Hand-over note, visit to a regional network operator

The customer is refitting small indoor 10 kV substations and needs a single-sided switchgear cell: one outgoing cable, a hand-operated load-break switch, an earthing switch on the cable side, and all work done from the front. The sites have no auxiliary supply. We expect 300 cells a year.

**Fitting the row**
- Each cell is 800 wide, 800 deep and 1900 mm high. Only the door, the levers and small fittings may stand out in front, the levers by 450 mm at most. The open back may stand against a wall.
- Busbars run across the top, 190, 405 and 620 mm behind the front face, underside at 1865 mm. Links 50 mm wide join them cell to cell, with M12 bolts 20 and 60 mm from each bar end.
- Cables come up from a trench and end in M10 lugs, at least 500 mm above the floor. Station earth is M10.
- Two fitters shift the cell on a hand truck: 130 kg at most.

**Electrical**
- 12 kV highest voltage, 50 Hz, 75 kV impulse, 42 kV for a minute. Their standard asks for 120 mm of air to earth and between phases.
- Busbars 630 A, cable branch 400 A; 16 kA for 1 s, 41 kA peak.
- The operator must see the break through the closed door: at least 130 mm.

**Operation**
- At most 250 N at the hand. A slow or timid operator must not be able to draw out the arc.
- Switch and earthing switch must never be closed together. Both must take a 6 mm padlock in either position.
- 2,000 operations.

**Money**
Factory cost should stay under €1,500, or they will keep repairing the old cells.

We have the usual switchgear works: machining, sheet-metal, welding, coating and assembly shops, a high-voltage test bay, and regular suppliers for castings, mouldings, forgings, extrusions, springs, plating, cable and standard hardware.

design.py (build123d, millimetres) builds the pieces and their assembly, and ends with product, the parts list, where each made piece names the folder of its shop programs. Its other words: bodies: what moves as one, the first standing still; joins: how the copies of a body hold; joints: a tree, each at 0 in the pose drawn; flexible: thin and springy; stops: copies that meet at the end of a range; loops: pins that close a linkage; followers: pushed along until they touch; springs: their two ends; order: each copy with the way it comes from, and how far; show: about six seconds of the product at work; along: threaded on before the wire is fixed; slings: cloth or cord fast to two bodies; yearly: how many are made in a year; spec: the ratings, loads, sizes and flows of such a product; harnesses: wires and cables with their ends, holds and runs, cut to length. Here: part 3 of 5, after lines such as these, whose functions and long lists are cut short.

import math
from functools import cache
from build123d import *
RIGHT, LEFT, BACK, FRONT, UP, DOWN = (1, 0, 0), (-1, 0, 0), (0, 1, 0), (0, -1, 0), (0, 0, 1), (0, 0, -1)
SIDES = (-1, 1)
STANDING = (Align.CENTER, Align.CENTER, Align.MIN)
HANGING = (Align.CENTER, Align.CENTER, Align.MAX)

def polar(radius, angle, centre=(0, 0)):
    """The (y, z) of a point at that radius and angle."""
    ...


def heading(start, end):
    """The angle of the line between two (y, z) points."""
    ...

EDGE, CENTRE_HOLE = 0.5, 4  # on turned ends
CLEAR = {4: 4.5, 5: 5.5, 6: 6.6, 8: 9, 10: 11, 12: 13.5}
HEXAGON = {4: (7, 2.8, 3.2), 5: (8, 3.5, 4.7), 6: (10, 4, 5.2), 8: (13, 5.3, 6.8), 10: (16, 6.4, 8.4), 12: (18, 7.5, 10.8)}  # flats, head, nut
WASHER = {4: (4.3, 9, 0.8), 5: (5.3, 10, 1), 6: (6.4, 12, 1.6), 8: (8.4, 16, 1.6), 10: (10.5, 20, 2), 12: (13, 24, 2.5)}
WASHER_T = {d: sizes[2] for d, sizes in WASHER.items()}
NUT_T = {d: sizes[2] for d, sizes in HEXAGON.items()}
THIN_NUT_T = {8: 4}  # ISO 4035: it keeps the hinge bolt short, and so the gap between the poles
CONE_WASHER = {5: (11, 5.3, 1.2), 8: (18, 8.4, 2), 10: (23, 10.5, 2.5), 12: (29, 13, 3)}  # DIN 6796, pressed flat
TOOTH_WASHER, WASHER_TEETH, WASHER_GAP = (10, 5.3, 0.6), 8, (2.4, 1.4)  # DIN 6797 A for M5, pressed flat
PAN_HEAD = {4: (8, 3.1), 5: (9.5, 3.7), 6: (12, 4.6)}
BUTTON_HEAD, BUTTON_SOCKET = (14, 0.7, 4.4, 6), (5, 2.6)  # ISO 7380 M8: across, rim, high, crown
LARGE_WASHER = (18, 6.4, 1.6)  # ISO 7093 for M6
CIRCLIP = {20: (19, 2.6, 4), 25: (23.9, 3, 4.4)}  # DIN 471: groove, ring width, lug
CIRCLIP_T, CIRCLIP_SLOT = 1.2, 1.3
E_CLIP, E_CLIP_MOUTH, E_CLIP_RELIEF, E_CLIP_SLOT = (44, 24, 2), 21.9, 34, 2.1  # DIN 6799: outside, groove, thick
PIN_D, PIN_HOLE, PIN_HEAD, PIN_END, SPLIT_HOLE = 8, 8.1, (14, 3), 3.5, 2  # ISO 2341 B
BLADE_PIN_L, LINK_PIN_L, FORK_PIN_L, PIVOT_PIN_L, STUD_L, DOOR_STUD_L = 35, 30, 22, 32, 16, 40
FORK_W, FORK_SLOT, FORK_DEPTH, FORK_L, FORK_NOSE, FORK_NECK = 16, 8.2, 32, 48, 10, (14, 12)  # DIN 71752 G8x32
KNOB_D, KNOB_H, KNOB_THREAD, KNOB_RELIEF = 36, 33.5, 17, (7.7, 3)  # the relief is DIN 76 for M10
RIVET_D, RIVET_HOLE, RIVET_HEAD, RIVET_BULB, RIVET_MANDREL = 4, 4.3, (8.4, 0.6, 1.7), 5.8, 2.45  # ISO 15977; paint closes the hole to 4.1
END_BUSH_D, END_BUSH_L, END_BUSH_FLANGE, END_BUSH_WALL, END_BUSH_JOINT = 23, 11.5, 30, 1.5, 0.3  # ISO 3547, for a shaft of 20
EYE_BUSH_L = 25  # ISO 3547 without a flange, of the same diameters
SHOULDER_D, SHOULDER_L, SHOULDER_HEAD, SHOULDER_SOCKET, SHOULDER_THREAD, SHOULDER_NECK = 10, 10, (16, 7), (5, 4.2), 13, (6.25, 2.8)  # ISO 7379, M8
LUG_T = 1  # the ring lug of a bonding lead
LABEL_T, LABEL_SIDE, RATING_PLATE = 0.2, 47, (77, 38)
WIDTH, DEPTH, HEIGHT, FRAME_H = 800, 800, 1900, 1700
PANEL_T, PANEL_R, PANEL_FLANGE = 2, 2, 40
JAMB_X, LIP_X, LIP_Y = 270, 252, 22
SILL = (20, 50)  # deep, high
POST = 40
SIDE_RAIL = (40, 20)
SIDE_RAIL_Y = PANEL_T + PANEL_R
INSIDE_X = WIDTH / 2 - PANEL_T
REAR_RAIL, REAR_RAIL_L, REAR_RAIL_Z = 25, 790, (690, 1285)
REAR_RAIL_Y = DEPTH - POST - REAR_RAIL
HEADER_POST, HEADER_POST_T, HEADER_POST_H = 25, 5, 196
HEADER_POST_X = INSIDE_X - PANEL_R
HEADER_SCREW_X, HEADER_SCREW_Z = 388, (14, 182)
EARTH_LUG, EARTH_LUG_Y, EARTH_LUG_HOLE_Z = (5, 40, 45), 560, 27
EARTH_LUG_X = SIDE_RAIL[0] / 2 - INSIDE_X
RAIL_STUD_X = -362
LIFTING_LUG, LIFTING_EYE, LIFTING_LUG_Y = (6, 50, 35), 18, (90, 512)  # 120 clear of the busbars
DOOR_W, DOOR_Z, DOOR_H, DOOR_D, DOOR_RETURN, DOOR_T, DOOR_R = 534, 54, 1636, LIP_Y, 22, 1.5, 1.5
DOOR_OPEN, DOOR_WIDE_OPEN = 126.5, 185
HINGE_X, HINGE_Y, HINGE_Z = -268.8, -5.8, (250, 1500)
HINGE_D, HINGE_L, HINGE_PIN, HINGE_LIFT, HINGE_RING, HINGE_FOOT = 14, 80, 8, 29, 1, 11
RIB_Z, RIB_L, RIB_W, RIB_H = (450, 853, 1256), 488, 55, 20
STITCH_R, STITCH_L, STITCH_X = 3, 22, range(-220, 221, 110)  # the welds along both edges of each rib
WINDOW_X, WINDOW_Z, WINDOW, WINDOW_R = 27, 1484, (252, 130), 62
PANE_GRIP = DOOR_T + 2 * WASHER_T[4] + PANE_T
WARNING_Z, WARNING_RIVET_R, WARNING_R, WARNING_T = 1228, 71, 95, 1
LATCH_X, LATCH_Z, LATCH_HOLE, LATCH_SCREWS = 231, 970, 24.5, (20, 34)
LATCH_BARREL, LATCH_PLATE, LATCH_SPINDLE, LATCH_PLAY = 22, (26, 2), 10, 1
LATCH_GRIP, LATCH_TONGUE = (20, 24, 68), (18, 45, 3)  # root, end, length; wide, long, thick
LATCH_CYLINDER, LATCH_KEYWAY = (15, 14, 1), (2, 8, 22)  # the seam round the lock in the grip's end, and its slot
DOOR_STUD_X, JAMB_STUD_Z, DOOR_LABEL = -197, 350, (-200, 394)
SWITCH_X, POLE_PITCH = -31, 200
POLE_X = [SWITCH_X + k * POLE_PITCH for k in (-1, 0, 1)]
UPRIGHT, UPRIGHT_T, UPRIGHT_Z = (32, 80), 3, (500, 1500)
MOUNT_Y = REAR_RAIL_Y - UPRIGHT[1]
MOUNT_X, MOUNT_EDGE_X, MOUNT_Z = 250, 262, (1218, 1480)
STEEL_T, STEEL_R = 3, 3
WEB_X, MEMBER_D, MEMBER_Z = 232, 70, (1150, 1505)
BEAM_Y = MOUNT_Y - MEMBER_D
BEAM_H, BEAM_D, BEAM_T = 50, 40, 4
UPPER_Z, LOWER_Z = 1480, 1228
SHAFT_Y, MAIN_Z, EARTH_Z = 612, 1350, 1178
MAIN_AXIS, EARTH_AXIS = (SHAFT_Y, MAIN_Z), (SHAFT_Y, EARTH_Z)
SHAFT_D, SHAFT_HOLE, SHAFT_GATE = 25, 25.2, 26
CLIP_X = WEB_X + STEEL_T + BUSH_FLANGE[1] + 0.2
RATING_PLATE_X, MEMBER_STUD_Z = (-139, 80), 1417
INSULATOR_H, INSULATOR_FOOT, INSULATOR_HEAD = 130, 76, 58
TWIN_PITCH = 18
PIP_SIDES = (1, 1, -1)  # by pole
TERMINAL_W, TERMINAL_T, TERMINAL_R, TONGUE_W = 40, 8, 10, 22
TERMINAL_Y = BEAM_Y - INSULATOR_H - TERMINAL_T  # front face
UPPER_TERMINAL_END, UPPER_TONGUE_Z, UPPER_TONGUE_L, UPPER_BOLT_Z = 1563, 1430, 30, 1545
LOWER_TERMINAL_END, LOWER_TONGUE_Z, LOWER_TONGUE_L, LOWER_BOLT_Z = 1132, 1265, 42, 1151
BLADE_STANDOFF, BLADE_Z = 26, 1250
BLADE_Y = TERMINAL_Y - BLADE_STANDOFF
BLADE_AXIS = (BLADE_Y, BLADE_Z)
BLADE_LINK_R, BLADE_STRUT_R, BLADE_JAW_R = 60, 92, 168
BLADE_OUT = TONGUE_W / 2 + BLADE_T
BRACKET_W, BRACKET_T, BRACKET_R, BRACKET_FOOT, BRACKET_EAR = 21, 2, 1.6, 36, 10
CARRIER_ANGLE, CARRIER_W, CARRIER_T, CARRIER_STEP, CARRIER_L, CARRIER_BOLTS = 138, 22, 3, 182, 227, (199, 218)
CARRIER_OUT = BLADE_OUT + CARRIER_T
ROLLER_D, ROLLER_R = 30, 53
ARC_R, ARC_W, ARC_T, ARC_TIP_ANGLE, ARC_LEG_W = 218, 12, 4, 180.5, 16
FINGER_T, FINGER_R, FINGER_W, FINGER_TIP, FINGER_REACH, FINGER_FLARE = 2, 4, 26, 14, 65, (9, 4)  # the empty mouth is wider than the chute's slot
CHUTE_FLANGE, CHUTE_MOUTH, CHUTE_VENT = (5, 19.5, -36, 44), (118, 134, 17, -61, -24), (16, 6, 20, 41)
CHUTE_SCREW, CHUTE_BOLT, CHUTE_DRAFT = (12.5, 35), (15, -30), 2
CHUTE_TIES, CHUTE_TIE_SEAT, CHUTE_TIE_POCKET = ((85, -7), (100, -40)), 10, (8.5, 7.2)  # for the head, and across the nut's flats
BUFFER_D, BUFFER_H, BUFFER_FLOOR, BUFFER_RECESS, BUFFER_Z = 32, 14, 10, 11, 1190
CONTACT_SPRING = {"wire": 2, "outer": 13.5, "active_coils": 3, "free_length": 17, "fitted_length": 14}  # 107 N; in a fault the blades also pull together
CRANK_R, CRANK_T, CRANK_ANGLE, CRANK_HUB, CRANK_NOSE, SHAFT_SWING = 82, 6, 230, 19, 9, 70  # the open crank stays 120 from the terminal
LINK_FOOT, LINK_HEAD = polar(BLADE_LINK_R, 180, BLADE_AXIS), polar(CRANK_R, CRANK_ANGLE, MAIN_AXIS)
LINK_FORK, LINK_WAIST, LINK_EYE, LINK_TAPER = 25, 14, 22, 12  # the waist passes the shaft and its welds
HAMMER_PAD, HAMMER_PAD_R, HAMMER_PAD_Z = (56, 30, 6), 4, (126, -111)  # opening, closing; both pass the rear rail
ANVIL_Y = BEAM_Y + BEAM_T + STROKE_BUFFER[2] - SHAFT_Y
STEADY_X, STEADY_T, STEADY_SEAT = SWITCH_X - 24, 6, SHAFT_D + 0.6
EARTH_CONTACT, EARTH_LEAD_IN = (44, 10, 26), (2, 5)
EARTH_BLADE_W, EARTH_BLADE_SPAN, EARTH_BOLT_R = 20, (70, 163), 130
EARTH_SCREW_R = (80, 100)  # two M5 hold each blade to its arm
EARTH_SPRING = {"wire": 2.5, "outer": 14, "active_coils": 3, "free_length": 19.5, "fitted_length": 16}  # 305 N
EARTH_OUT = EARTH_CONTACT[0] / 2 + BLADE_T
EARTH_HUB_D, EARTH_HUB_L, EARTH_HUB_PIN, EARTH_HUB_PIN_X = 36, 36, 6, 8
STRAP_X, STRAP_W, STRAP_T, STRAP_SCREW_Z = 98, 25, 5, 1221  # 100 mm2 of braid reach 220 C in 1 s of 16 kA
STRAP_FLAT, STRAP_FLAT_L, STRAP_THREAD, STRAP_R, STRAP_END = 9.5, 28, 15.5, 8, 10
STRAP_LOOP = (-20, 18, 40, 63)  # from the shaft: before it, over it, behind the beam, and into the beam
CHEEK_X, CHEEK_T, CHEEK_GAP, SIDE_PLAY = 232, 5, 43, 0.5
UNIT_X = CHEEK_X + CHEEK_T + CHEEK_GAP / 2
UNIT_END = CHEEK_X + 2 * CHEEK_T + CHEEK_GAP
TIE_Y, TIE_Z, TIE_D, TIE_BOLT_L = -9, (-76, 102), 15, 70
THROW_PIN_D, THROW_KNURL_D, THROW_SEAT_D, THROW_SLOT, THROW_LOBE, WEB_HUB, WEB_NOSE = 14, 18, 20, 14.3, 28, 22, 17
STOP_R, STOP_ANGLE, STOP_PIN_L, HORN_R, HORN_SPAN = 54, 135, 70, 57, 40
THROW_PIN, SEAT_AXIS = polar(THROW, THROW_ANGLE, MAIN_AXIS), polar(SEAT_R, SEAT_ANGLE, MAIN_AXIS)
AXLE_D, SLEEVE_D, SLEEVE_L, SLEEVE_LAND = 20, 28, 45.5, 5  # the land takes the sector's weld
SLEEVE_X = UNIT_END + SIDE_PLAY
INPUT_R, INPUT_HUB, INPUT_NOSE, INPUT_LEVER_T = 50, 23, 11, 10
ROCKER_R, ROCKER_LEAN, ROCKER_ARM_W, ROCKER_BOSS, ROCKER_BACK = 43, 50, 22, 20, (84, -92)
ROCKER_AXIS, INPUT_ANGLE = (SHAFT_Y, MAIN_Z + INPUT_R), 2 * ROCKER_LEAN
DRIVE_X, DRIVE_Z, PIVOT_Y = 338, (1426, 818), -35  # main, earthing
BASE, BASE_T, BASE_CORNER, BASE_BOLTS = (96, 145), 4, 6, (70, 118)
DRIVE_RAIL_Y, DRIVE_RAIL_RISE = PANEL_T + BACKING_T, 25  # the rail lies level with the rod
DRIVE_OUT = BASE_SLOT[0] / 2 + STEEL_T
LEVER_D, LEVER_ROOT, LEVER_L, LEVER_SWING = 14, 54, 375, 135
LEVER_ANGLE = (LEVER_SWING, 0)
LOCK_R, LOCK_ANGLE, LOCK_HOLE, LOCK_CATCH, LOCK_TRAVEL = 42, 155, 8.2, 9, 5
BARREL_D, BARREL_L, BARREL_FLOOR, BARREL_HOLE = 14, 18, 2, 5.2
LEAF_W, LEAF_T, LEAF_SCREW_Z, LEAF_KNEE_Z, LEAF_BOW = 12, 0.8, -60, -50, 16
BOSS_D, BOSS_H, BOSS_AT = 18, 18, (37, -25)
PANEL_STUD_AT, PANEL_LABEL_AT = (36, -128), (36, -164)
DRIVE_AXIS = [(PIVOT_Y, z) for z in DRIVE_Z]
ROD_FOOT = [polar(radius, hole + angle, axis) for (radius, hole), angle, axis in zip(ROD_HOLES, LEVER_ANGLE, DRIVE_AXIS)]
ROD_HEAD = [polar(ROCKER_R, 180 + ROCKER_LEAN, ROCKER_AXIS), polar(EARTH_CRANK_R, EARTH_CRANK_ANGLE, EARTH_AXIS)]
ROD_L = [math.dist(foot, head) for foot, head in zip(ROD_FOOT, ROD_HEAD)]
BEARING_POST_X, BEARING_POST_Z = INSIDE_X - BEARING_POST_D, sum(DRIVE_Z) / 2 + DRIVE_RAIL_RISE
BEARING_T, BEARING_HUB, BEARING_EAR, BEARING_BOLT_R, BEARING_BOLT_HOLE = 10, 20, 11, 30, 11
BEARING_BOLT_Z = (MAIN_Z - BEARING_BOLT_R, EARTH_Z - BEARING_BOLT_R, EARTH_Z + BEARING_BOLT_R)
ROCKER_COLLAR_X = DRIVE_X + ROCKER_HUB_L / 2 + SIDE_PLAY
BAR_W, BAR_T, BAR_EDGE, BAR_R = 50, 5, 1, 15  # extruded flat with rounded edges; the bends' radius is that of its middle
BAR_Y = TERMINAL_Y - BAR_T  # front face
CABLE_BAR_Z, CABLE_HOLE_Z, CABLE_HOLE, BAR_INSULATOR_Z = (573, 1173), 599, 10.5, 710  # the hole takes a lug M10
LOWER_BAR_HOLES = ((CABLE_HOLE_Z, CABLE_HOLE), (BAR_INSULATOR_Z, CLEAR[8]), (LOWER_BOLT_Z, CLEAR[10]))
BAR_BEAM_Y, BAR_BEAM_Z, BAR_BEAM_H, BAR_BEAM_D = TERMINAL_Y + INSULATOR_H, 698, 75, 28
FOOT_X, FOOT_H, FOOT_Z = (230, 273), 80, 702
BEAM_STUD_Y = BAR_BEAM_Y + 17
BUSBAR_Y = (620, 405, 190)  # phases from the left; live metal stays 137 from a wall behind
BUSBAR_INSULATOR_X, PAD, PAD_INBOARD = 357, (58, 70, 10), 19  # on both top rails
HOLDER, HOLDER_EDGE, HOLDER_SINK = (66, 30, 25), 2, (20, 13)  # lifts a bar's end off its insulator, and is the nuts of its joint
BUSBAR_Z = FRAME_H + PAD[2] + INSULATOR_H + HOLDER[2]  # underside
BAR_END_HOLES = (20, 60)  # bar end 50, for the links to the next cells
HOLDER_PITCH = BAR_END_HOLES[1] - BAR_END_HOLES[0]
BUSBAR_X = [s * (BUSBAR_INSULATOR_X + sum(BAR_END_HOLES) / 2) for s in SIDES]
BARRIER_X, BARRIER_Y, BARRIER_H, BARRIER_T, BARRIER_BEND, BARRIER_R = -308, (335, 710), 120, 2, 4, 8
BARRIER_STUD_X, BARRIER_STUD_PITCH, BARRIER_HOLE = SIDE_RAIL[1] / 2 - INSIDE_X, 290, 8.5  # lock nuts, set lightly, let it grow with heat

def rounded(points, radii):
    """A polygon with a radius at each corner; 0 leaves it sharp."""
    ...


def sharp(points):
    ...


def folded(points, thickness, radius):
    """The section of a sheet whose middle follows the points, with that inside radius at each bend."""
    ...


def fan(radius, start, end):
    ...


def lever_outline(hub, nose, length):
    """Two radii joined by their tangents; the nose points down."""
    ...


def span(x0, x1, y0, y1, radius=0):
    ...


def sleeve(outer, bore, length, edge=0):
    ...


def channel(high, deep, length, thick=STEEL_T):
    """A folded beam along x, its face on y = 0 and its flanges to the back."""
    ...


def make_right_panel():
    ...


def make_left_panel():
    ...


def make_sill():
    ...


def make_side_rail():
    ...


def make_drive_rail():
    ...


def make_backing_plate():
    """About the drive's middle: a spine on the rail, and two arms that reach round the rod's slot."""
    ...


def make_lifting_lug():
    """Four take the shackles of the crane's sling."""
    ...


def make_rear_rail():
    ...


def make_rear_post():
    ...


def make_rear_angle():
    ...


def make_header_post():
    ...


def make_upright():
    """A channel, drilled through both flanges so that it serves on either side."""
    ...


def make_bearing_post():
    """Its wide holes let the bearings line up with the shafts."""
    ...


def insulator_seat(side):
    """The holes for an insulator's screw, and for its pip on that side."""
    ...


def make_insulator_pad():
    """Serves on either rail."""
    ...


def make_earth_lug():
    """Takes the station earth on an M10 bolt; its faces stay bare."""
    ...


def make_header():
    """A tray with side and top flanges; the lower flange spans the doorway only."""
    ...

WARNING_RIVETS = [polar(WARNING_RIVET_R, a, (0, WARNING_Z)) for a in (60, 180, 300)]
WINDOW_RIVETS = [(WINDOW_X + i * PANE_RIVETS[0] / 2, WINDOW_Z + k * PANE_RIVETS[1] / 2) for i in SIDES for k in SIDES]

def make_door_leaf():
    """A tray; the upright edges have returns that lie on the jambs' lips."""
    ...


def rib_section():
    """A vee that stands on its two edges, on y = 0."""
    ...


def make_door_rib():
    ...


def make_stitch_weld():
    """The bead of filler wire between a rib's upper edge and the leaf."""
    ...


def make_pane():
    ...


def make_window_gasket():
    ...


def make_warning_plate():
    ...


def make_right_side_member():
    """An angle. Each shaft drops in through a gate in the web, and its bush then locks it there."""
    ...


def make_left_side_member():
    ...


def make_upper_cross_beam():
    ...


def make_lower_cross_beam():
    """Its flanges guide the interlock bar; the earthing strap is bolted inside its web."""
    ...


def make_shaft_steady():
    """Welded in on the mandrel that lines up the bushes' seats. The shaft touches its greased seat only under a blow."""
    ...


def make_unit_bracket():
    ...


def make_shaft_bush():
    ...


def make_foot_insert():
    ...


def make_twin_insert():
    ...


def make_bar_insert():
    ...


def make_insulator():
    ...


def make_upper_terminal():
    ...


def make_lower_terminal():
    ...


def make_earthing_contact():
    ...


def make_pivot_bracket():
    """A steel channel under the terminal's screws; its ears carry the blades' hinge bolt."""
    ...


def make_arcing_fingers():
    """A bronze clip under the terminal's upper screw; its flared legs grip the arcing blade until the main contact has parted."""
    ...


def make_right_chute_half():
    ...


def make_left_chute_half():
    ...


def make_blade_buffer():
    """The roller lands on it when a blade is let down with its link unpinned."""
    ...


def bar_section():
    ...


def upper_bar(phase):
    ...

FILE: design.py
def make_middle_upper_bar():
    return upper_bar(1)


def make_right_upper_bar():
    return upper_bar(2)


def busbar(phase):
    start, end = BUSBAR_X
    with BuildPart() as bar:
        extrude(Plane.YZ.offset(start) * Pos(0, BAR_T / 2) * bar_section(), end - start)
        with Locations(*[(x, 0, BAR_T) for inset in BAR_END_HOLES for x in (start + inset, end - inset)]):
            Hole(CLEAR[12] / 2)
        with Locations((POLE_X[phase], 0, BAR_T)):
            Hole(CLEAR[10] / 2)
    return bar.part


def make_rear_busbar():
    return busbar(0)


def make_middle_busbar():
    return busbar(1)


def make_front_busbar():
    return busbar(2)


def make_bar_holder():
    """Screwed to its insulator under the bar; the link to the next cell is bolted on from above."""
    long, wide, high = HOLDER
    with BuildPart() as holder:
        extrude(Plane.YZ * span(-wide / 2, wide / 2, 0, high, HOLDER_EDGE), long / 2, both=True)
        with Locations((0, 0, high)):
            CounterBoreHole(CLEAR[12] / 2, HOLDER_SINK[0] / 2, HOLDER_SINK[1])
            with GridLocations(HOLDER_PITCH, 0, 2, 1):
                Hole(12 / 2)  # M12
    return holder.part


def make_barrier():
    """An angle, about the rail's underside midway between the studs."""
    wall, middle, edge = BARRIER_X - BARRIER_STUD_X + BARRIER_T / 2, -BARRIER_T / 2, -SIDE_RAIL[1] / 2
    with BuildPart() as barrier:
        extrude(Plane.XZ * folded([(edge, middle), (wall, middle), (wall, BARRIER_H)], BARRIER_T, BARRIER_BEND), (BARRIER_Y[1] - BARRIER_Y[0]) / 2, both=True)
        fillet(barrier.edges().filter_by(Axis.X).group_by(Axis.Z)[-1] + barrier.edges().filter_by(Axis.Z).group_by(Axis.X)[0], BARRIER_R)
        with GridLocations(0, BARRIER_STUD_PITCH, 1, 2):
            Hole(BARRIER_HOLE / 2)
    return barrier.part


def make_lower_bar():
    """About the hole for the cable's lug."""
    foot, top = CABLE_BAR_Z
    with BuildPart() as bar:
        extrude(Pos(0, -BAR_T / 2, foot - CABLE_HOLE_Z) * bar_section(), top - foot)
        with BuildSketch(Plane.XZ):
            for z, hole in LOWER_BAR_HOLES:
                with Locations((0, z - CABLE_HOLE_Z)):
                    Circle(hole / 2)
        extrude(amount=BAR_T, mode=Mode.SUBTRACT)
    return bar.part


def make_insulator_beam():
    with BuildPart() as beam:
        add(channel(BAR_BEAM_H, BAR_BEAM_D, 2 * FOOT_X[0]))
        with BuildSketch(Plane.XZ):
            for x, side in zip(POLE_X, PIP_SIDES):
                with Locations((x - SWITCH_X, BAR_INSULATOR_Z - BAR_BEAM_Z)):
                    add(insulator_seat(side))
        extrude(amount=-STEEL_T, mode=Mode.SUBTRACT)
    return beam.part


def make_beam_foot():
    middle = STEEL_T / 2
    with BuildPart() as foot:
        extrude(folded([(middle, BAR_BEAM_Y - MOUNT_Y), (middle, -middle), (FOOT_X[1] - FOOT_X[0], -middle)], STEEL_T, STEEL_R), FOOT_H / 2, both=True)
        with BuildSketch(Plane.XZ):
            with Locations((MOUNT_X - FOOT_X[0], 0)):
                Circle(CLEAR[10] / 2)
        extrude(amount=STEEL_T, mode=Mode.SUBTRACT)
    return foot.part


# ---- Bought parts
def hexagon(flats, high):
    corner = flats / math.sqrt(3)
    bevel = 0.8 * (corner - flats / 2)
    with BuildPart() as head:
        with BuildSketch():
            RegularPolygon(corner, 6)
        extrude(amount=high)
        with BuildSketch(Plane.XZ):
            Polygon((0, 0), (flats / 2 - 0.1, 0), (corner + 0.1, bevel), (corner + 0.1, high - bevel), (flats / 2 - 0.1, high), (0, high), align=None)
        revolve(axis=Axis.Z, mode=Mode.INTERSECT)
    return head.part


def shank(d, length):
    with BuildPart() as rod:
        Cylinder(d / 2, length, align=HANGING)
        chamfer(rod.edges().sort_by(Axis.Z)[0], min(0.6, 0.12 * d))
    return rod.part


@cache
def make_bolt(d, length):
    with BuildPart() as bolt:
        add(hexagon(*HEXAGON[d][:2]))
        add(shank(d, length))
    return bolt.part


@cache
def make_nut(d, thin=False):
    with BuildPart() as nut:
        add(hexagon(HEXAGON[d][0], THIN_NUT_T[d] if thin else NUT_T[d]))
        Hole(d / 2)
    return nut.part


@cache
def make_lock_nut(d):
    flats = HEXAGON[d][0]
    with BuildPart() as nut:
        add(hexagon(flats, NUT_T[d]))
        with Locations((0, 0, NUT_T[d])):
            Cone(0.47 * flats, 0.4 * flats, 0.3 * d, align=STANDING)
        Hole(d / 2)
    return nut.part


@cache
def make_washer(d):
    bore, outer, thick = WASHER[d]
    return sleeve(outer, bore, thick)


@cache
def make_conical_washer(d):
    return sleeve(*CONE_WASHER[d])


def make_large_washer():
    return sleeve(*LARGE_WASHER)


def make_tooth_washer():
    """Its teeth cut through the paint, and so earth the sheet under it."""
    with BuildPart() as washer:
        add(sleeve(*TOOTH_WASHER))
        with PolarLocations(TOOTH_WASHER[0] / 2, WASHER_TEETH):
            Box(*WASHER_GAP, TOOTH_WASHER[2], align=STANDING, mode=Mode.SUBTRACT)
    return washer.part


def make_cap_screw(d, length):
    with BuildPart() as screw:
        Cylinder(HEXAGON[d][0] / 2, d, align=STANDING)
        chamfer(screw.edges().sort_by(Axis.Z)[-1], 0.09 * d)
        with BuildSketch(Plane.XY.offset(d)):
            RegularPolygon(0.375 * d, 6, major_radius=False)
        extrude(amount=-0.55 * d, mode=Mode.SUBTRACT)
        add(shank(d, length))
    return screw.part


def make_button_screw(length):
    (head, rim, high, crown), (flats, deep) = BUTTON_HEAD, BUTTON_SOCKET
    with BuildPart() as screw:
        with BuildSketch(Plane.XZ):
            with BuildLine():
                Polyline((crown / 2, high), (0, high), (0, 0), (head / 2, 0), (head / 2, rim))
                RadiusArc((head / 2, rim), (crown / 2, high), -head / 2)
            make_face()
        revolve(axis=Axis.Z)
        with BuildSketch(Plane.XY.offset(high)):
            RegularPolygon(flats / 2, 6, major_radius=False)
        extrude(amount=-deep, mode=Mode.SUBTRACT)
        add(shank(8, length))
    return screw.part


def make_shoulder_screw():
    """The shoulder seats on z = 0."""
    (head, high), (flats, deep) = SHOULDER_HEAD, SHOULDER_SOCKET
    with BuildPart() as screw:
        with Locations((0, 0, SHOULDER_L)):
            Cylinder(head / 2, high, align=STANDING)
        chamfer(screw.edges().sort_by(Axis.Z)[-1], EDGE)
        with BuildSketch(Plane.XY.offset(SHOULDER_L + high)):
            RegularPolygon(flats / 2, 6, major_radius=False)
        extrude(amount=-deep, mode=Mode.SUBTRACT)
        Cylinder(SHOULDER_D / 2, SHOULDER_L, align=STANDING)
        add(shank(8, SHOULDER_THREAD))
        add(sleeve(SHOULDER_D, *SHOULDER_NECK), rotation=(180, 0, 0), mode=Mode.SUBTRACT)
    return screw.part


def make_pan_screw(d, length):
    head, high = PAN_HEAD[d]
    with BuildPart() as screw:
        Cylinder(head / 2, high, align=STANDING)
        fillet(screw.edges().sort_by(Axis.Z)[-1], 0.55 * high)
        with BuildSketch(Plane.XY.offset(high)):
            Rectangle(d, 0.2 * d)
            Rectangle(0.2 * d, d)
        extrude(amount=-0.6 * high, mode=Mode.SUBTRACT)
        add(shank(d, length))
    return screw.part


def make_weld_stud(length):
    """ISO 13918 PT M6."""
    with BuildPart() as stud:
        Cylinder(3, length, align=STANDING)
        chamfer(stud.edges().sort_by(Axis.Z)[-1], 0.6)
        Cylinder(3.75, 1, align=STANDING)
    return stud.part


def make_blind_rivet(grip):
    """As set in a stack of that thickness."""
    (head, rim, crown), r, bore, tail = RIVET_HEAD, RIVET_D / 2, RIVET_MANDREL / 2, (0.54 * RIVET_D, -grip - RIVET_D)
    with BuildPart() as rivet:
        with BuildSketch(Plane.XZ):
            with BuildLine():
                Polyline((head / 2, rim), (head / 2, 0), (r, 0), (r, -grip))
                Spline((r, -grip), (RIVET_BULB / 2, -grip - 0.4 * RIVET_D), tail, tangents=((1, 0), (-0.2, -1)))
                Polyline(tail, (bore, tail[1]), (bore, crown))
                ThreePointArc((bore, crown), (0.32 * head, rim + 0.72 * (crown - rim)), (head / 2, rim))
            make_face()
        revolve(axis=Axis.Z)
    return rivet.part


def make_rivet_mandrel(grip):
    with BuildPart() as mandrel:
        with Locations((0, 0, -grip - RIVET_D)):
            Cylinder(RIVET_MANDREL / 2, grip + RIVET_D + 0.5, align=STANDING)
            Cylinder(0.46 * RIVET_D, 0.4 * RIVET_D, align=HANGING)
        fillet(mandrel.edges().group_by(Axis.Z)[0], RIVET_D / 4)
    return mandrel.part


def make_dowel(length):
    """ISO 2338 m6: tight in its seat, and free in a pivot hole."""
    with BuildPart() as pin:
        Cylinder(PIN_D / 2, length, align=STANDING)
        chamfer(pin.edges().filter_by(GeomType.CIRCLE), 0.8)
    return pin.part


def make_clevis_pin(length):
    with BuildPart() as pin:
        Cylinder(PIN_HEAD[0] / 2, PIN_HEAD[1], align=STANDING)
        chamfer(pin.edges().sort_by(Axis.Z)[-1], 1)
        add(shank(PIN_D, length))
        with Locations(Location((0, 0, PIN_END - length), (90, 0, 0))):
            Hole(SPLIT_HOLE / 2)
    return pin.part


@cache
def make_split_pin():
    """ISO 1234 2 x 16, opened, about the middle of the pin that it secures."""
    r = PIN_D / 2
    with BuildPart() as pin:
        with BuildSketch(Plane.YZ):
            leg = [(5.6, -r - 3.9), (6, -r - 3.2), (0.7, -r - 0.2), (0.7, r + 1)]
            Polygon(*[(-y, z) for y, z in leg[::-1]], (0, -r - 0.8), *leg, align=None)
            with Locations((0, r + 2)):
                Circle(1.75)
                Circle(0.9, mode=Mode.SUBTRACT)
        extrude(amount=0.65, both=True)
    return pin.part


def make_spring_pin():
    with BuildPart() as pin:
        add(sleeve(EARTH_HUB_PIN, EARTH_HUB_PIN - 2.4, EARTH_HUB_D, EDGE))
        Box(0.7, EARTH_HUB_PIN, EARTH_HUB_D, align=(Align.CENTER, Align.MAX, Align.MIN), mode=Mode.SUBTRACT)
    return pin.part


def make_circlip(d):
    groove, wide, lug = CIRCLIP[d]
    with BuildPart() as ring:
        with BuildSketch():
            with Locations((0, 0.2 * wide)):
                Circle(groove / 2 + 0.8 * wide)
            add(fan(groove / 2 + lug, -24, 24))
            Circle(groove / 2, mode=Mode.SUBTRACT)
            Rectangle(lug - 1, d, align=(Align.CENTER, Align.MAX), mode=Mode.SUBTRACT)
            with Locations(*[polar((groove + lug) / 2, s * 16) for s in SIDES]):
                Circle(1, mode=Mode.SUBTRACT)
        extrude(amount=CIRCLIP_T)
    return ring.part


def make_e_clip():
    """Pushed into its groove from the side, it bears on three lugs."""
    outer, groove, thick = E_CLIP
    with BuildPart() as clip:
        with BuildSketch():
            Circle(outer / 2)
            Circle(groove / 2, mode=Mode.SUBTRACT)
            Rectangle(E_CLIP_MOUTH, outer, align=(Align.CENTER, Align.MAX), mode=Mode.SUBTRACT)
            add([fan(outer, -45, 45), fan(E_CLIP_RELIEF / 2, 88, 160), fan(E_CLIP_RELIEF / 2, -160, -88)], mode=Mode.SUBTRACT)
        extrude(amount=thick)
    return clip.part


def make_end_bush():
    """Rolled from strip; the flange seats on z = 0."""
    with BuildPart() as bush:
        Cylinder(END_BUSH_D / 2, END_BUSH_L - END_BUSH_WALL, align=HANGING)
        chamfer(bush.edges().sort_by(Axis.Z)[0], EDGE)
        Cylinder(END_BUSH_FLANGE / 2, END_BUSH_WALL, align=STANDING)
        Hole(AXLE_D / 2)
        fillet(bush.edges().filter_by(GeomType.CIRCLE).group_by(Axis.Z)[-1].sort_by(SortBy.RADIUS)[0], 0.9 * END_BUSH_WALL)
        Box(END_BUSH_JOINT, END_BUSH_FLANGE, 2 * END_BUSH_L, align=(Align.CENTER, Align.MIN, Align.CENTER), mode=Mode.SUBTRACT)
    return bush.part


def make_eye_bush():
    with BuildPart() as bush:
        add(sleeve(END_BUSH_D, THROW_SEAT_D, EYE_BUSH_L, EDGE))
        Box(END_BUSH_JOINT, END_BUSH_D, EYE_BUSH_L, align=(Align.CENTER, Align.MIN, Align.MIN), mode=Mode.SUBTRACT)
    return bush.part


def make_fork():
    """The pin lies along x at the origin, the M8 thread points down."""
    neck_d, neck_l = FORK_NECK
    with BuildPart() as fork:
        with BuildSketch(Plane.YZ):
            add(rounded([(-FORK_W / 2, neck_l - FORK_L), (FORK_W / 2, neck_l - FORK_L), (FORK_W / 2, FORK_NOSE), (-FORK_W / 2, FORK_NOSE)], [0, 0, 5, 5]))
            Circle(PIN_HOLE / 2, mode=Mode.SUBTRACT)
        extrude(amount=FORK_W / 2, both=True)
        Box(FORK_SLOT, FORK_W, 2 * FORK_DEPTH, mode=Mode.SUBTRACT)
        with Locations((0, 0, -FORK_L)):
            Cylinder(neck_d / 2, neck_l, align=STANDING)
            Cylinder(8 / 2, FORK_L - FORK_DEPTH, align=STANDING, mode=Mode.SUBTRACT)
    return fork.part


def make_ball_knob():
    with BuildPart() as knob:
        with Locations((0, 0, KNOB_H - KNOB_D / 2)):
            Sphere(KNOB_D / 2)
        Cylinder(KNOB_D, KNOB_D, align=HANGING, mode=Mode.SUBTRACT)
        Cylinder(10 / 2, KNOB_THREAD + 1, align=STANDING, mode=Mode.SUBTRACT)
    return knob.part

def hinge_barrel(side):
    """Drop-shaped: its foot lies flat on the sheet that it is welded to."""
    long, nose, toe = (HINGE_L - HINGE_RING) / 2, 5, (HINGE_FOOT, -HINGE_Y)
    tangent = polar(HINGE_D / 2, heading((0, 0), toe) + math.degrees(math.acos(HINGE_D / 2 / math.hypot(*toe))))
    with BuildPart() as barrel:
        with Locations((0, 0, side * (HINGE_L - long) / 2)):
            Cylinder(HINGE_D / 2, long)
        fillet(barrel.edges().filter_by(GeomType.CIRCLE).sort_by(lambda edge: side * edge.center().Z)[-1], nose)
        foot = sharp([(side * x, y) for x, y in ((0, 0), (0, -HINGE_Y), toe, tangent)])
        extrude(Plane.XY.offset(side * HINGE_RING / 2) * foot, long - nose, dir=(0, 0, side))
    return barrel.part


def make_hinge_lower_half():
    with BuildPart() as half:
        add(hinge_barrel(-1))
        Cylinder(HINGE_PIN / 2, 2 * HINGE_LIFT)
        chamfer(half.edges().sort_by(Axis.Z)[-1], 1.2)
    return half.part


def make_hinge_upper_half():
    with BuildPart() as half:
        add(hinge_barrel(1))
        Cylinder(HINGE_PIN / 2 + 0.1, HINGE_LIFT + 1, align=STANDING, mode=Mode.SUBTRACT)
    return half.part


def make_hinge_ring():
    return sleeve(HINGE_D, HINGE_PIN + 0.2, HINGE_RING)


LATCH_REACH = LIP_Y + PANEL_T - DOOR_T + LATCH_PLAY  # from the door's inner face to the tongue


def make_latch_body():
    wide, thick = LATCH_PLATE
    with BuildPart() as body:
        with BuildSketch(Plane.XZ):
            add(lever_outline(wide / 2, 7, LATCH_SCREWS[1]))
            with Locations(*[(0, -drop) for drop in LATCH_SCREWS]):
                Circle(CLEAR[5] / 2, mode=Mode.SUBTRACT)
        extrude(amount=-thick)
        with Locations(Rot(-90, 0, 0)):
            Cylinder(LATCH_BARREL / 2, LATCH_REACH - 0.1, align=STANDING)
            Cylinder(LATCH_HOLE / 2 - 0.25, DOOR_T + 2, align=HANGING)
            Hole(LATCH_SPINDLE / 2 + 0.05)
    return body.part


def make_latch_handle():
    """Grip and spindle; a cylinder lock in the grip keeps it from turning."""
    root, end, length = LATCH_GRIP
    neck, spindle, tip = -DOOR_T - 2.1, LATCH_SPINDLE / 2, LATCH_REACH
    with BuildPart() as handle:
        revolve(rounded([(0, -length), (end / 2, -length), (root / 2, neck), (spindle, neck), (spindle, tip), (0, tip)], [0, 4, 0, 0, 0, 0]), Axis.Y)
        with Locations(Location((0, -length, 0), (-90, 0, 0))):
            add(sleeve(*LATCH_CYLINDER), mode=Mode.SUBTRACT)
            Box(*LATCH_KEYWAY, align=STANDING, mode=Mode.SUBTRACT)
    return handle.part


def make_latch_tongue():
    wide, long, thick = LATCH_TONGUE
    with BuildPart() as tongue:
        with BuildSketch(Plane.XZ):
            Circle(wide / 2 + 1)
            add(span(-wide / 2, wide / 2, -long, 0, 6))
        extrude(amount=-thick)
        with Locations(Rot(-90, 0, 0)):
            Cylinder(PAN_HEAD[6][0] / 2, thick + 4, align=STANDING)  # its screw
        fillet(tongue.edges().sort_by(Axis.Y)[-1], 3)
    return tongue.part


def make_earthing_strap():
    """About the earthing shaft's axis. It unwinds from the shaft as the blades close, into an open loop behind the lower cross beam."""
    (front, over, back, top), screw = STRAP_LOOP, STRAP_SCREW_Z - EARTH_Z
    face, under = BEAM_Y + BEAM_T + STRAP_T / 2 - SHAFT_Y, -STRAP_FLAT - STRAP_T / 2
    path = [(STRAP_END, under), (front, under), (front, over), (back, over), (back, top), (face, top), (face, screw - STRAP_END)]
    with BuildPart() as strap:
        extrude(Plane.YZ * folded(path, STRAP_T, STRAP_R), STRAP_W / 2, both=True)
        with Locations(Location((0, face, screw), (90, 0, 0)), Location((0, 0, under))):
            Cylinder(CLEAR[8] / 2, STRAP_T, mode=Mode.SUBTRACT)
    return strap.part


def make_earth_label():
    with BuildPart() as label:
        with BuildSketch():
            RegularPolygon(LABEL_SIDE / math.sqrt(3), 3, rotation=90)
        extrude(amount=LABEL_T)
    return label.part


def make_rating_plate():
    with BuildPart() as plate:
        Box(*RATING_PLATE, LABEL_T, align=STANDING)
    return plate.part


# ---- Places
def at(x, y, z, way=UP, across=None):
    """A place whose z points that way."""
    return Location(Plane((x, y, z), x_dir=across or (BACK if way[0] else RIGHT), z_dir=way))


def swung(x, centre, angle=0):
    """A place on an axis along x; what is drawn pointing down points at that angle."""
    return Location((x, *centre), (-angle, 0, 0))


def lifted(places, distance):
    return [place * Pos(0, 0, distance) for place in places]


def turned_over(places, distance):
    """On the far side of a stack of that thickness."""
    return [place * Location((0, 0, -distance), (180, 0, 0)) for place in places]


def split_pin_places(pins, length):
    return [Pos((place * Pos(0, 0, PIN_END - length)).position) for place in pins]


def copies(piece, places):
    return [place * piece for place in places]


DOOR = Pos(HINGE_X, HINGE_Y) * Rot(0, 0, -DOOR_OPEN) * Pos(-HINGE_X, -HINGE_Y)
HEADER_FIXINGS = [at(s * HEADER_SCREW_X, 0, FRAME_H + z, FRONT) for s in SIDES for z in HEADER_SCREW_Z]
STITCHES = [DOOR * at(x, DOOR_T, z, (0, 0, s), (s, 0, 0)) for s in SIDES for x in STITCH_X for z in RIB_Z]
HINGES = [at(HINGE_X, HINGE_Y, z) for z in HINGE_Z]
LATCH = DOOR * at(LATCH_X, DOOR_T, LATCH_Z)
LATCH_FIXINGS = [DOOR * at(LATCH_X, 0, LATCH_Z - drop, FRONT) for drop in LATCH_SCREWS]
PANE_FIXINGS = [DOOR * at(x, 0, z, FRONT) for x, z in WINDOW_RIVETS]
PLATE_FIXINGS = [DOOR * at(x, -WARNING_T, z, FRONT) for x, z in WARNING_RIVETS]
DOOR_STUD = DOOR * at(DOOR_STUD_X, DOOR_T + rib_section().bounding_box().max.X, RIB_Z[0], BACK)
STUDS = [
    *[at(DRIVE_X + PANEL_STUD_AT[0], 0, z + PANEL_STUD_AT[1], FRONT) for z in DRIVE_Z],
    *[at(RAIL_STUD_X, REAR_RAIL_Y, z, FRONT) for z in REAR_RAIL_Z],
    at(-(JAMB_X + LIP_X) / 2, LIP_Y + PANEL_T, JAMB_STUD_Z, BACK),
    at(SWITCH_X - MOUNT_X, MOUNT_Y - STEEL_T, MEMBER_STUD_Z, FRONT),
    at(POLE_X[0], BEAM_STUD_Y, BAR_BEAM_Z + BAR_BEAM_H / 2),
]
MOUNTS = [at(SWITCH_X + s * MOUNT_X, MOUNT_Y - STEEL_T, z, FRONT) for z in (*MOUNT_Z, FOOT_Z) for s in SIDES]
BUSHES = [at(SWITCH_X + s * (WEB_X + STEEL_T), SHAFT_Y, z, (s, 0, 0)) for s in SIDES for z in (MAIN_Z, EARTH_Z)]
SHAFT_CLIPS = lifted(BUSHES, CLIP_X - WEB_X - STEEL_T + 0.05)
INSULATORS = [
    *[at(x, y, z, FRONT, (side, 0, 0)) for y, z in ((BEAM_Y, UPPER_Z), (BEAM_Y, LOWER_Z), (BAR_BEAM_Y, BAR_INSULATOR_Z)) for x, side in zip(POLE_X, PIP_SIDES)],
    *[at(s * BUSBAR_INSULATOR_X, y, FRAME_H + PAD[2], UP, (s, 0, 0)) for s in SIDES for y in BUSBAR_Y],
]
INSULATOR_HEADS = turned_over(INSULATORS, -INSULATOR_H)
INSULATOR_FIXINGS = [*turned_over(INSULATORS[:6], BEAM_T), *turned_over(INSULATORS[6:9], STEEL_T), *turned_over(INSULATORS[9:], PAD[2])]
HOLDERS = lifted(INSULATORS[9:], INSULATOR_H)
BUSBAR_FIXINGS = [holder * Pos(s * HOLDER_PITCH / 2, 0, HOLDER[2] + BAR_T) for holder in HOLDERS for s in SIDES]
BARRIER = at(BARRIER_STUD_X, sum(BARRIER_Y) / 2, FRAME_H - SIDE_RAIL[0])
BARRIER_STUDS = [BARRIER * at(0, s * BARRIER_STUD_PITCH / 2, 0, DOWN) for s in SIDES]
BAR_FIXINGS = lifted(INSULATORS[6:9], INSULATOR_H + BAR_T)
UPPER_FACES, LOWER_FACES = ([at(x, TERMINAL_Y, z) for x in POLE_X] for z in (UPPER_Z, LOWER_Z))
CHUTE_TIE_HEADS = [face * at(CHUTE_TIE_SEAT, -out, z, RIGHT) for face in UPPER_FACES for out, z in CHUTE_TIES]
TERMINAL_JOINTS = [at(x, BAR_Y, z, FRONT) for z in (UPPER_BOLT_Z, LOWER_BOLT_Z) for x in POLE_X]
BUSBAR_JOINTS = [at(x, y, BUSBAR_Z + BAR_T) for x, y in zip(POLE_X, BUSBAR_Y)]
JOINT_BACKS = [*turned_over(TERMINAL_JOINTS, BAR_T + TERMINAL_T), *turned_over(BUSBAR_JOINTS, 2 * BAR_T)]
PRESSURE_SETS = [  # pole, half width, axis
    *[(x, half, (BLADE_Y, BLADE_Z + r)) for x in POLE_X for half, r in ((CARRIER_OUT, 0), (BLADE_OUT, BLADE_JAW_R))],
    *[(x, EARTH_OUT, (SHAFT_Y, EARTH_Z - EARTH_BOLT_R)) for x in POLE_X],
]
PRESSURE_HEADS = [at(x + half, *axis, RIGHT) for x, half, axis in PRESSURE_SETS]
PRESSURE_SEATS = [at(x - half, *axis, LEFT) for x, half, axis in PRESSURE_SETS]
PRESSURE_TOPS = [*lifted(PRESSURE_SEATS[:6], WASHER_T[8] + CONTACT_SPRING["fitted_length"]), *lifted(PRESSURE_SEATS[6:], WASHER_T[8] + EARTH_SPRING["fitted_length"])]
PRESSURE_LOCKS = lifted(PRESSURE_TOPS, WASHER_T[8] + NUT_T[8])
EARTH_BLADE_FIXINGS = [at(x + s * EARTH_CONTACT[0] / 2, SHAFT_Y, EARTH_Z - r, (-s, 0, 0)) for s in SIDES for x in POLE_X for r in EARTH_SCREW_R]
STRUT_PINS = [at(x + BLADE_OUT, BLADE_Y, BLADE_Z + BLADE_STRUT_R, RIGHT) for x in POLE_X]
ROLLER_BOLTS = [at(x + CARRIER_OUT, *polar(ROLLER_R, CARRIER_ANGLE, BLADE_AXIS), RIGHT) for x in POLE_X]
ARC_BOLTS = [at(x + ARC_T / 2 + CARRIER_T, *polar(r, CARRIER_ANGLE, BLADE_AXIS), RIGHT) for x in POLE_X for r in CARRIER_BOLTS]
BLADE_PINS = [at(x + BLADE_OUT, *LINK_FOOT, RIGHT) for x in POLE_X]
LINK_PINS = [at(x + s * LINK_FORK / 2, *LINK_HEAD, (s, 0, 0)) for x, s in zip(POLE_X, (1, -1, -1))]
HAMMER_PADS = [swung(SWITCH_X, MAIN_AXIS, angle) * at(0, ANVIL_Y, z, BACK) for angle, z in zip((SHAFT_SWING, 0), HAMMER_PAD_Z)]
STRAP_FIXINGS = [at(STRAP_X, BEAM_Y + BEAM_T + STRAP_T, STRAP_SCREW_Z, BACK), at(STRAP_X, SHAFT_Y, EARTH_Z - STRAP_FLAT - STRAP_T, DOWN)]
TIES = [at(UNIT_END, SHAFT_Y + TIE_Y, MAIN_Z + z, RIGHT) for z in TIE_Z]
TIE_GRIP = UNIT_END - CHEEK_X + STEEL_T
STOP_AXIS = polar(STOP_R, STOP_ANGLE, MAIN_AXIS)
GUIDE = swung(UNIT_X, THROW_PIN, heading(THROW_PIN, SEAT_AXIS) - 180)
INPUT_ROLLER = at(SLEEVE_X + SLEEVE_L, *polar(INPUT_R, INPUT_ANGLE, MAIN_AXIS), RIGHT)
ROCKER, ROCKER_AXLE = swung(DRIVE_X, ROCKER_AXIS, ROCKER_LEAN), at(ROCKER_COLLAR_X, *ROCKER_AXIS, LEFT)
DRIVES = [at(DRIVE_X, *axis) for axis in DRIVE_AXIS]
LEVERS = [swung(DRIVE_X, axis, angle) for axis, angle in zip(DRIVE_AXIS, LEVER_ANGLE)]
LOCKS = [at(DRIVE_X, *polar(LOCK_R, LOCK_ANGLE, axis), LEFT) for axis in DRIVE_AXIS]
LOCK_TIP, LOCK_FLAG = LEVER_D / 2, DRIVE_OUT + BARREL_L + NUT_T[5]
RODS = [swung(DRIVE_X, foot, heading(foot, head) - 180) for foot, head in zip(ROD_FOOT, ROD_HEAD)]
FORKS = [place * Pos(0, 0, length) for place, length in zip(RODS, ROD_L)]
FORK_PINS = [at(DRIVE_X - FORK_W / 2, *head, LEFT) for head in ROD_HEAD]
END_BEARINGS = [at(BEARING_POST_X - BEARING_T, *axis, LEFT) for axis in (MAIN_AXIS, EARTH_AXIS)]
BEARING_FIXINGS = [at(BEARING_POST_X + STEEL_T, SHAFT_Y, z, RIGHT) for z in BEARING_BOLT_Z]
PIVOT_PINS = [at(DRIVE_X + DRIVE_OUT, *axis, RIGHT) for axis in DRIVE_AXIS]
BASE_FIXINGS = [at(DRIVE_X + i * BASE_BOLTS[0] / 2, -BASE_T, z + k * BASE_BOLTS[1] / 2, FRONT) for z in DRIVE_Z for i in SIDES for k in SIDES]
LEAF_FIXINGS = [at(DRIVE_X, -BASE_T - LEAF_T, z + LEAF_SCREW_Z, FRONT) for z in DRIVE_Z]
BOSSES = [at(DRIVE_X + BOSS_AT[0], -BASE_T, z + BOSS_AT[1], FRONT) for z in DRIVE_Z]
LABELS = [*[at(DRIVE_X + PANEL_LABEL_AT[0], 0, z + PANEL_LABEL_AT[1], FRONT) for z in DRIVE_Z], DOOR * at(DOOR_LABEL[0], DOOR_T, DOOR_LABEL[1], BACK, LEFT)]

if __name__ == "__main__":
    assembly = Compound(children=[
        at(JAMB_X, 0, 0) * make_right_panel(),  # Right panel-1
        at(-JAMB_X, 0, 0) * make_left_panel(),  # Left panel-1
        at(-JAMB_X, SILL[0] / 2, SILL[1] / 2, RIGHT) * make_sill(),  # Sill-1
        *copies(make_side_rail(), [at(s * (INSIDE_X - SIDE_RAIL[0] / 2), SIDE_RAIL_Y, SIDE_RAIL[1] / 2, BACK) for s in SIDES]),  # Side rail
        *copies(make_side_rail(), [at(s * (INSIDE_X - SIDE_RAIL[1] / 2), SIDE_RAIL_Y, FRAME_H - SIDE_RAIL[0] / 2, BACK, UP) for s in SIDES]),  # Side rail
        *copies(make_backing_plate(), [at(DRIVE_X, PANEL_T, z) for z in DRIVE_Z]),  # Backing plate
        *copies(make_drive_rail(), [at(INSIDE_X - SIDE_RAIL[0] / 2, DRIVE_RAIL_Y, z + DRIVE_RAIL_RISE, BACK) for z in DRIVE_Z]),  # Drive rail
        at(BEARING_POST_X, SHAFT_Y, BEARING_POST_Z, BACK, UP) * make_bearing_post(),  # Bearing post-1
        *copies(make_rear_post(), [at(s * (WIDTH - POST) / 2, DEPTH - POST / 2, 0) for s in SIDES]),  # Rear post
        at(WIDTH / 2 - POST, DEPTH, 0, LEFT, FRONT) * make_rear_angle(),  # Rear angle-1
        *copies(make_rear_rail(), [at(-REAR_RAIL_L / 2, REAR_RAIL_Y + REAR_RAIL / 2, z, RIGHT) for z in REAR_RAIL_Z]),  # Rear rail
        *copies(make_upright(), [at(SWITCH_X + s * (MOUNT_EDGE_X - UPRIGHT[0]), MOUNT_Y + UPRIGHT[1] / 2, UPRIGHT_Z[0], UP, (0, -s, 0)) for s in SIDES]),  # Upright
        at(-HEADER_POST_X, PANEL_T, FRAME_H) * make_header_post(),  # Header post-1
        at(HEADER_POST_X, PANEL_T, FRAME_H + HEADER_POST_H, DOWN, LEFT) * make_header_post(),  # Header post-2
        *copies(make_insulator_pad(), lifted(INSULATORS[9:], -PAD[2])),  # Insulator pad
        *copies(make_lifting_lug(), [at(s * (INSIDE_X - SIDE_RAIL[1] / 2), y, FRAME_H) for s in SIDES for y in LIFTING_LUG_Y]),  # Lifting lug
        at(EARTH_LUG_X, EARTH_LUG_Y, SIDE_RAIL[1]) * make_earth_lug(),  # Earth lug-1
        at(EARTH_LUG_X, EARTH_LUG_Y, SIDE_RAIL[1] + EARTH_LUG_HOLE_Z, LEFT) * make_bolt(10, 30),  # Earth bolt-1
        at(EARTH_LUG_X + EARTH_LUG[0], EARTH_LUG_Y, SIDE_RAIL[1] + EARTH_LUG_HOLE_Z, RIGHT) * make_washer(10),  # Earth washer-1
        at(EARTH_LUG_X + EARTH_LUG[0] + WASHER_T[10], EARTH_LUG_Y, SIDE_RAIL[1] + EARTH_LUG_HOLE_Z, RIGHT) * make_nut(10),  # Earth nut-1
        at(0, 0, FRAME_H) * make_header(),  # Header-1
        *copies(make_tooth_washer(), HEADER_FIXINGS),  # Header washer
        *copies(make_pan_screw(5, 8), lifted(HEADER_FIXINGS, TOOTH_WASHER[2])),  # Header screw
        *copies(make_weld_stud(STUD_L), STUDS),  # Bonding stud
        DOOR_STUD * make_weld_stud(DOOR_STUD_L),  # Door stud-1
        *copies(make_nut(6), lifted([*STUDS, DOOR_STUD], 1)),  # Stud nut
        *copies(make_nut(6), lifted([*STUDS, DOOR_STUD], 1 + NUT_T[6] + LUG_T)),  # Lug nut
        *copies(make_earth_label(), LABELS),  # Earth label

        DOOR * at(0, 0, DOOR_Z) * make_door_leaf(),  # Door leaf-1
        *copies(make_door_rib(), [DOOR * at(0, DOOR_T, z) for z in RIB_Z]),  # Door rib
        *copies(make_stitch_weld(), STITCHES),  # Stitch weld
        *copies(make_hinge_lower_half(), HINGES),  # Hinge lower half
        *copies(make_hinge_ring(), lifted(HINGES, -HINGE_RING / 2)),  # Hinge ring
        *copies(make_hinge_upper_half(), [DOOR * place for place in HINGES]),  # Hinge upper half
        DOOR * at(WINDOW_X, DOOR_T, WINDOW_Z, BACK) * make_window_gasket(),  # Window gasket-1
        DOOR * at(WINDOW_X, DOOR_T + WASHER_T[4], WINDOW_Z, BACK) * make_pane(),  # Pane-1
        *copies(make_washer(4), turned_over(PANE_FIXINGS, DOOR_T)),  # Pane washer
        *copies(make_washer(4), turned_over(PANE_FIXINGS, PANE_GRIP - WASHER_T[4])),  # Rivet washer
        *copies(make_blind_rivet(PANE_GRIP), PANE_FIXINGS),  # Pane rivet
        *copies(make_rivet_mandrel(PANE_GRIP), PANE_FIXINGS),  # Pane rivet mandrel
        DOOR * at(0, 0, WARNING_Z, FRONT) * make_warning_plate(),  # Warning plate-1
        *copies(make_blind_rivet(DOOR_T + WARNING_T), PLATE_FIXINGS),  # Plate rivet
        *copies(make_rivet_mandrel(DOOR_T + WARNING_T), PLATE_FIXINGS),  # Plate rivet mandrel
        LATCH * make_latch_body(),  # Latch body-1
        LATCH * make_latch_handle(),  # Latch handle-1
        LATCH * Pos(0, LATCH_REACH) * make_latch_tongue(),  # Latch tongue-1
        *copies(make_pan_screw(5, 12), LATCH_FIXINGS),  # Latch screw
        *copies(make_nut(5), turned_over(LATCH_FIXINGS, DOOR_T + LATCH_PLATE[1])),  # Latch nut

        at(SWITCH_X + WEB_X, MOUNT_Y, MEMBER_Z[0]) * make_right_side_member(),  # Right side member-1
        at(SWITCH_X - WEB_X, MOUNT_Y, MEMBER_Z[0]) * make_left_side_member(),  # Left side member-1
        at(SWITCH_X, BEAM_Y, UPPER_Z) * make_upper_cross_beam(),  # Upper cross beam-1
        at(SWITCH_X, BEAM_Y, LOWER_Z) * make_lower_cross_beam(),  # Lower cross beam-1
        swung(STEADY_X, MAIN_AXIS) * make_shaft_steady(),  # Shaft steady-1
        *copies(make_unit_bracket(), [at(CHEEK_X, SHAFT_Y + TIE_Y, MAIN_Z + z, way) for z, way in zip(TIE_Z, (DOWN, UP))]),  # Unit bracket
        *copies(make_rating_plate(), [at(x, BEAM_Y, UPPER_Z, FRONT) for x in RATING_PLATE_X]),  # Rating plate
        *copies(make_bolt(10, 25), turned_over(MOUNTS, STEEL_T + UPRIGHT_T)),  # Mounting bolt
        *copies(make_washer(10), MOUNTS),  # Mounting washer
        *copies(make_lock_nut(10), lifted(MOUNTS, WASHER_T[10])),  # Mounting nut
        *copies(make_shaft_bush(), BUSHES),  # Shaft bush
        *copies(make_circlip(SHAFT_D), [*SHAFT_CLIPS[:2], SHAFT_CLIPS[3]]),  # Shaft circlip
        SHAFT_CLIPS[2] * Rot(0, 0, 90) * make_e_clip(),  # Shaft E-clip-1

        *copies(make_insulator(), INSULATORS),  # Insulator
        *copies(make_foot_insert(), [*INSULATORS, *INSULATOR_HEADS[9:]]),  # Foot insert
        *copies(make_twin_insert(), INSULATOR_HEADS[:6]),  # Twin insert
        *copies(make_bar_insert(), INSULATOR_HEADS[6:9]),  # Bar insert
        *copies(make_washer(12), INSULATOR_FIXINGS),  # Insulator washer
        *copies(make_cap_screw(12, 25), lifted(INSULATOR_FIXINGS[:6], WASHER_T[12])),  # Insulator screw
        *copies(make_bolt(12, 25), lifted(INSULATOR_FIXINGS[6:9], WASHER_T[12])),  # Insulator bolt
        *copies(make_bolt(12, 30), lifted(INSULATOR_FIXINGS[9:], WASHER_T[12])),  # Pad bolt

        *copies(make_upper_terminal(), UPPER_FACES),  # Upper terminal
        *copies(make_lower_terminal(), LOWER_FACES),  # Lower terminal
        *copies(make_earthing_contact(), [at(x, TERMINAL_Y + TERMINAL_T, EARTH_Z) for x in POLE_X]),  # Earthing contact
        *copies(make_arcing_fingers(), UPPER_FACES),  # Arcing fingers
        *copies(make_pivot_bracket(), LOWER_FACES),  # Pivot bracket
        *copies(make_button_screw(25), [face * at(0, 0, -TWIN_PITCH / 2, FRONT) for face in UPPER_FACES]),  # Button screw
        *copies(make_cap_screw(8, 25), [face * at(0, -FINGER_T, TWIN_PITCH / 2, FRONT) for face in UPPER_FACES]),  # Terminal screw
        *copies(make_cap_screw(8, 25), [face * at(0, -BRACKET_T, s * TWIN_PITCH / 2, FRONT) for face in LOWER_FACES for s in SIDES]),  # Terminal screw
        *copies(make_right_chute_half(), UPPER_FACES),  # Right chute half
        *copies(make_left_chute_half(), UPPER_FACES),  # Left chute half
        *copies(make_pan_screw(4, 25), CHUTE_TIE_HEADS),  # Chute tie
        *copies(make_nut(4), turned_over(CHUTE_TIE_HEADS, 2 * CHUTE_TIE_SEAT)),  # Chute nut
        *copies(make_pan_screw(4, 12), [face * at(s * CHUTE_SCREW[0], -CHUTE_FLANGE[0], CHUTE_SCREW[1], FRONT) for face in UPPER_FACES for s in SIDES]),  # Chute screw
        *copies(make_bolt(4, 12), [face * at(s * CHUTE_BOLT[0], -CHUTE_FLANGE[0], CHUTE_BOLT[1], FRONT) for s in SIDES for face in UPPER_FACES]),  # Chute bolt
        *copies(make_blade_buffer(), [at(x, TERMINAL_Y, BUFFER_Z, FRONT) for x in POLE_X]),  # Blade buffer
        *copies(make_pan_screw(5, 16), [at(x, TERMINAL_Y - BUFFER_FLOOR, BUFFER_Z, FRONT) for x in POLE_X]),  # Buffer screw
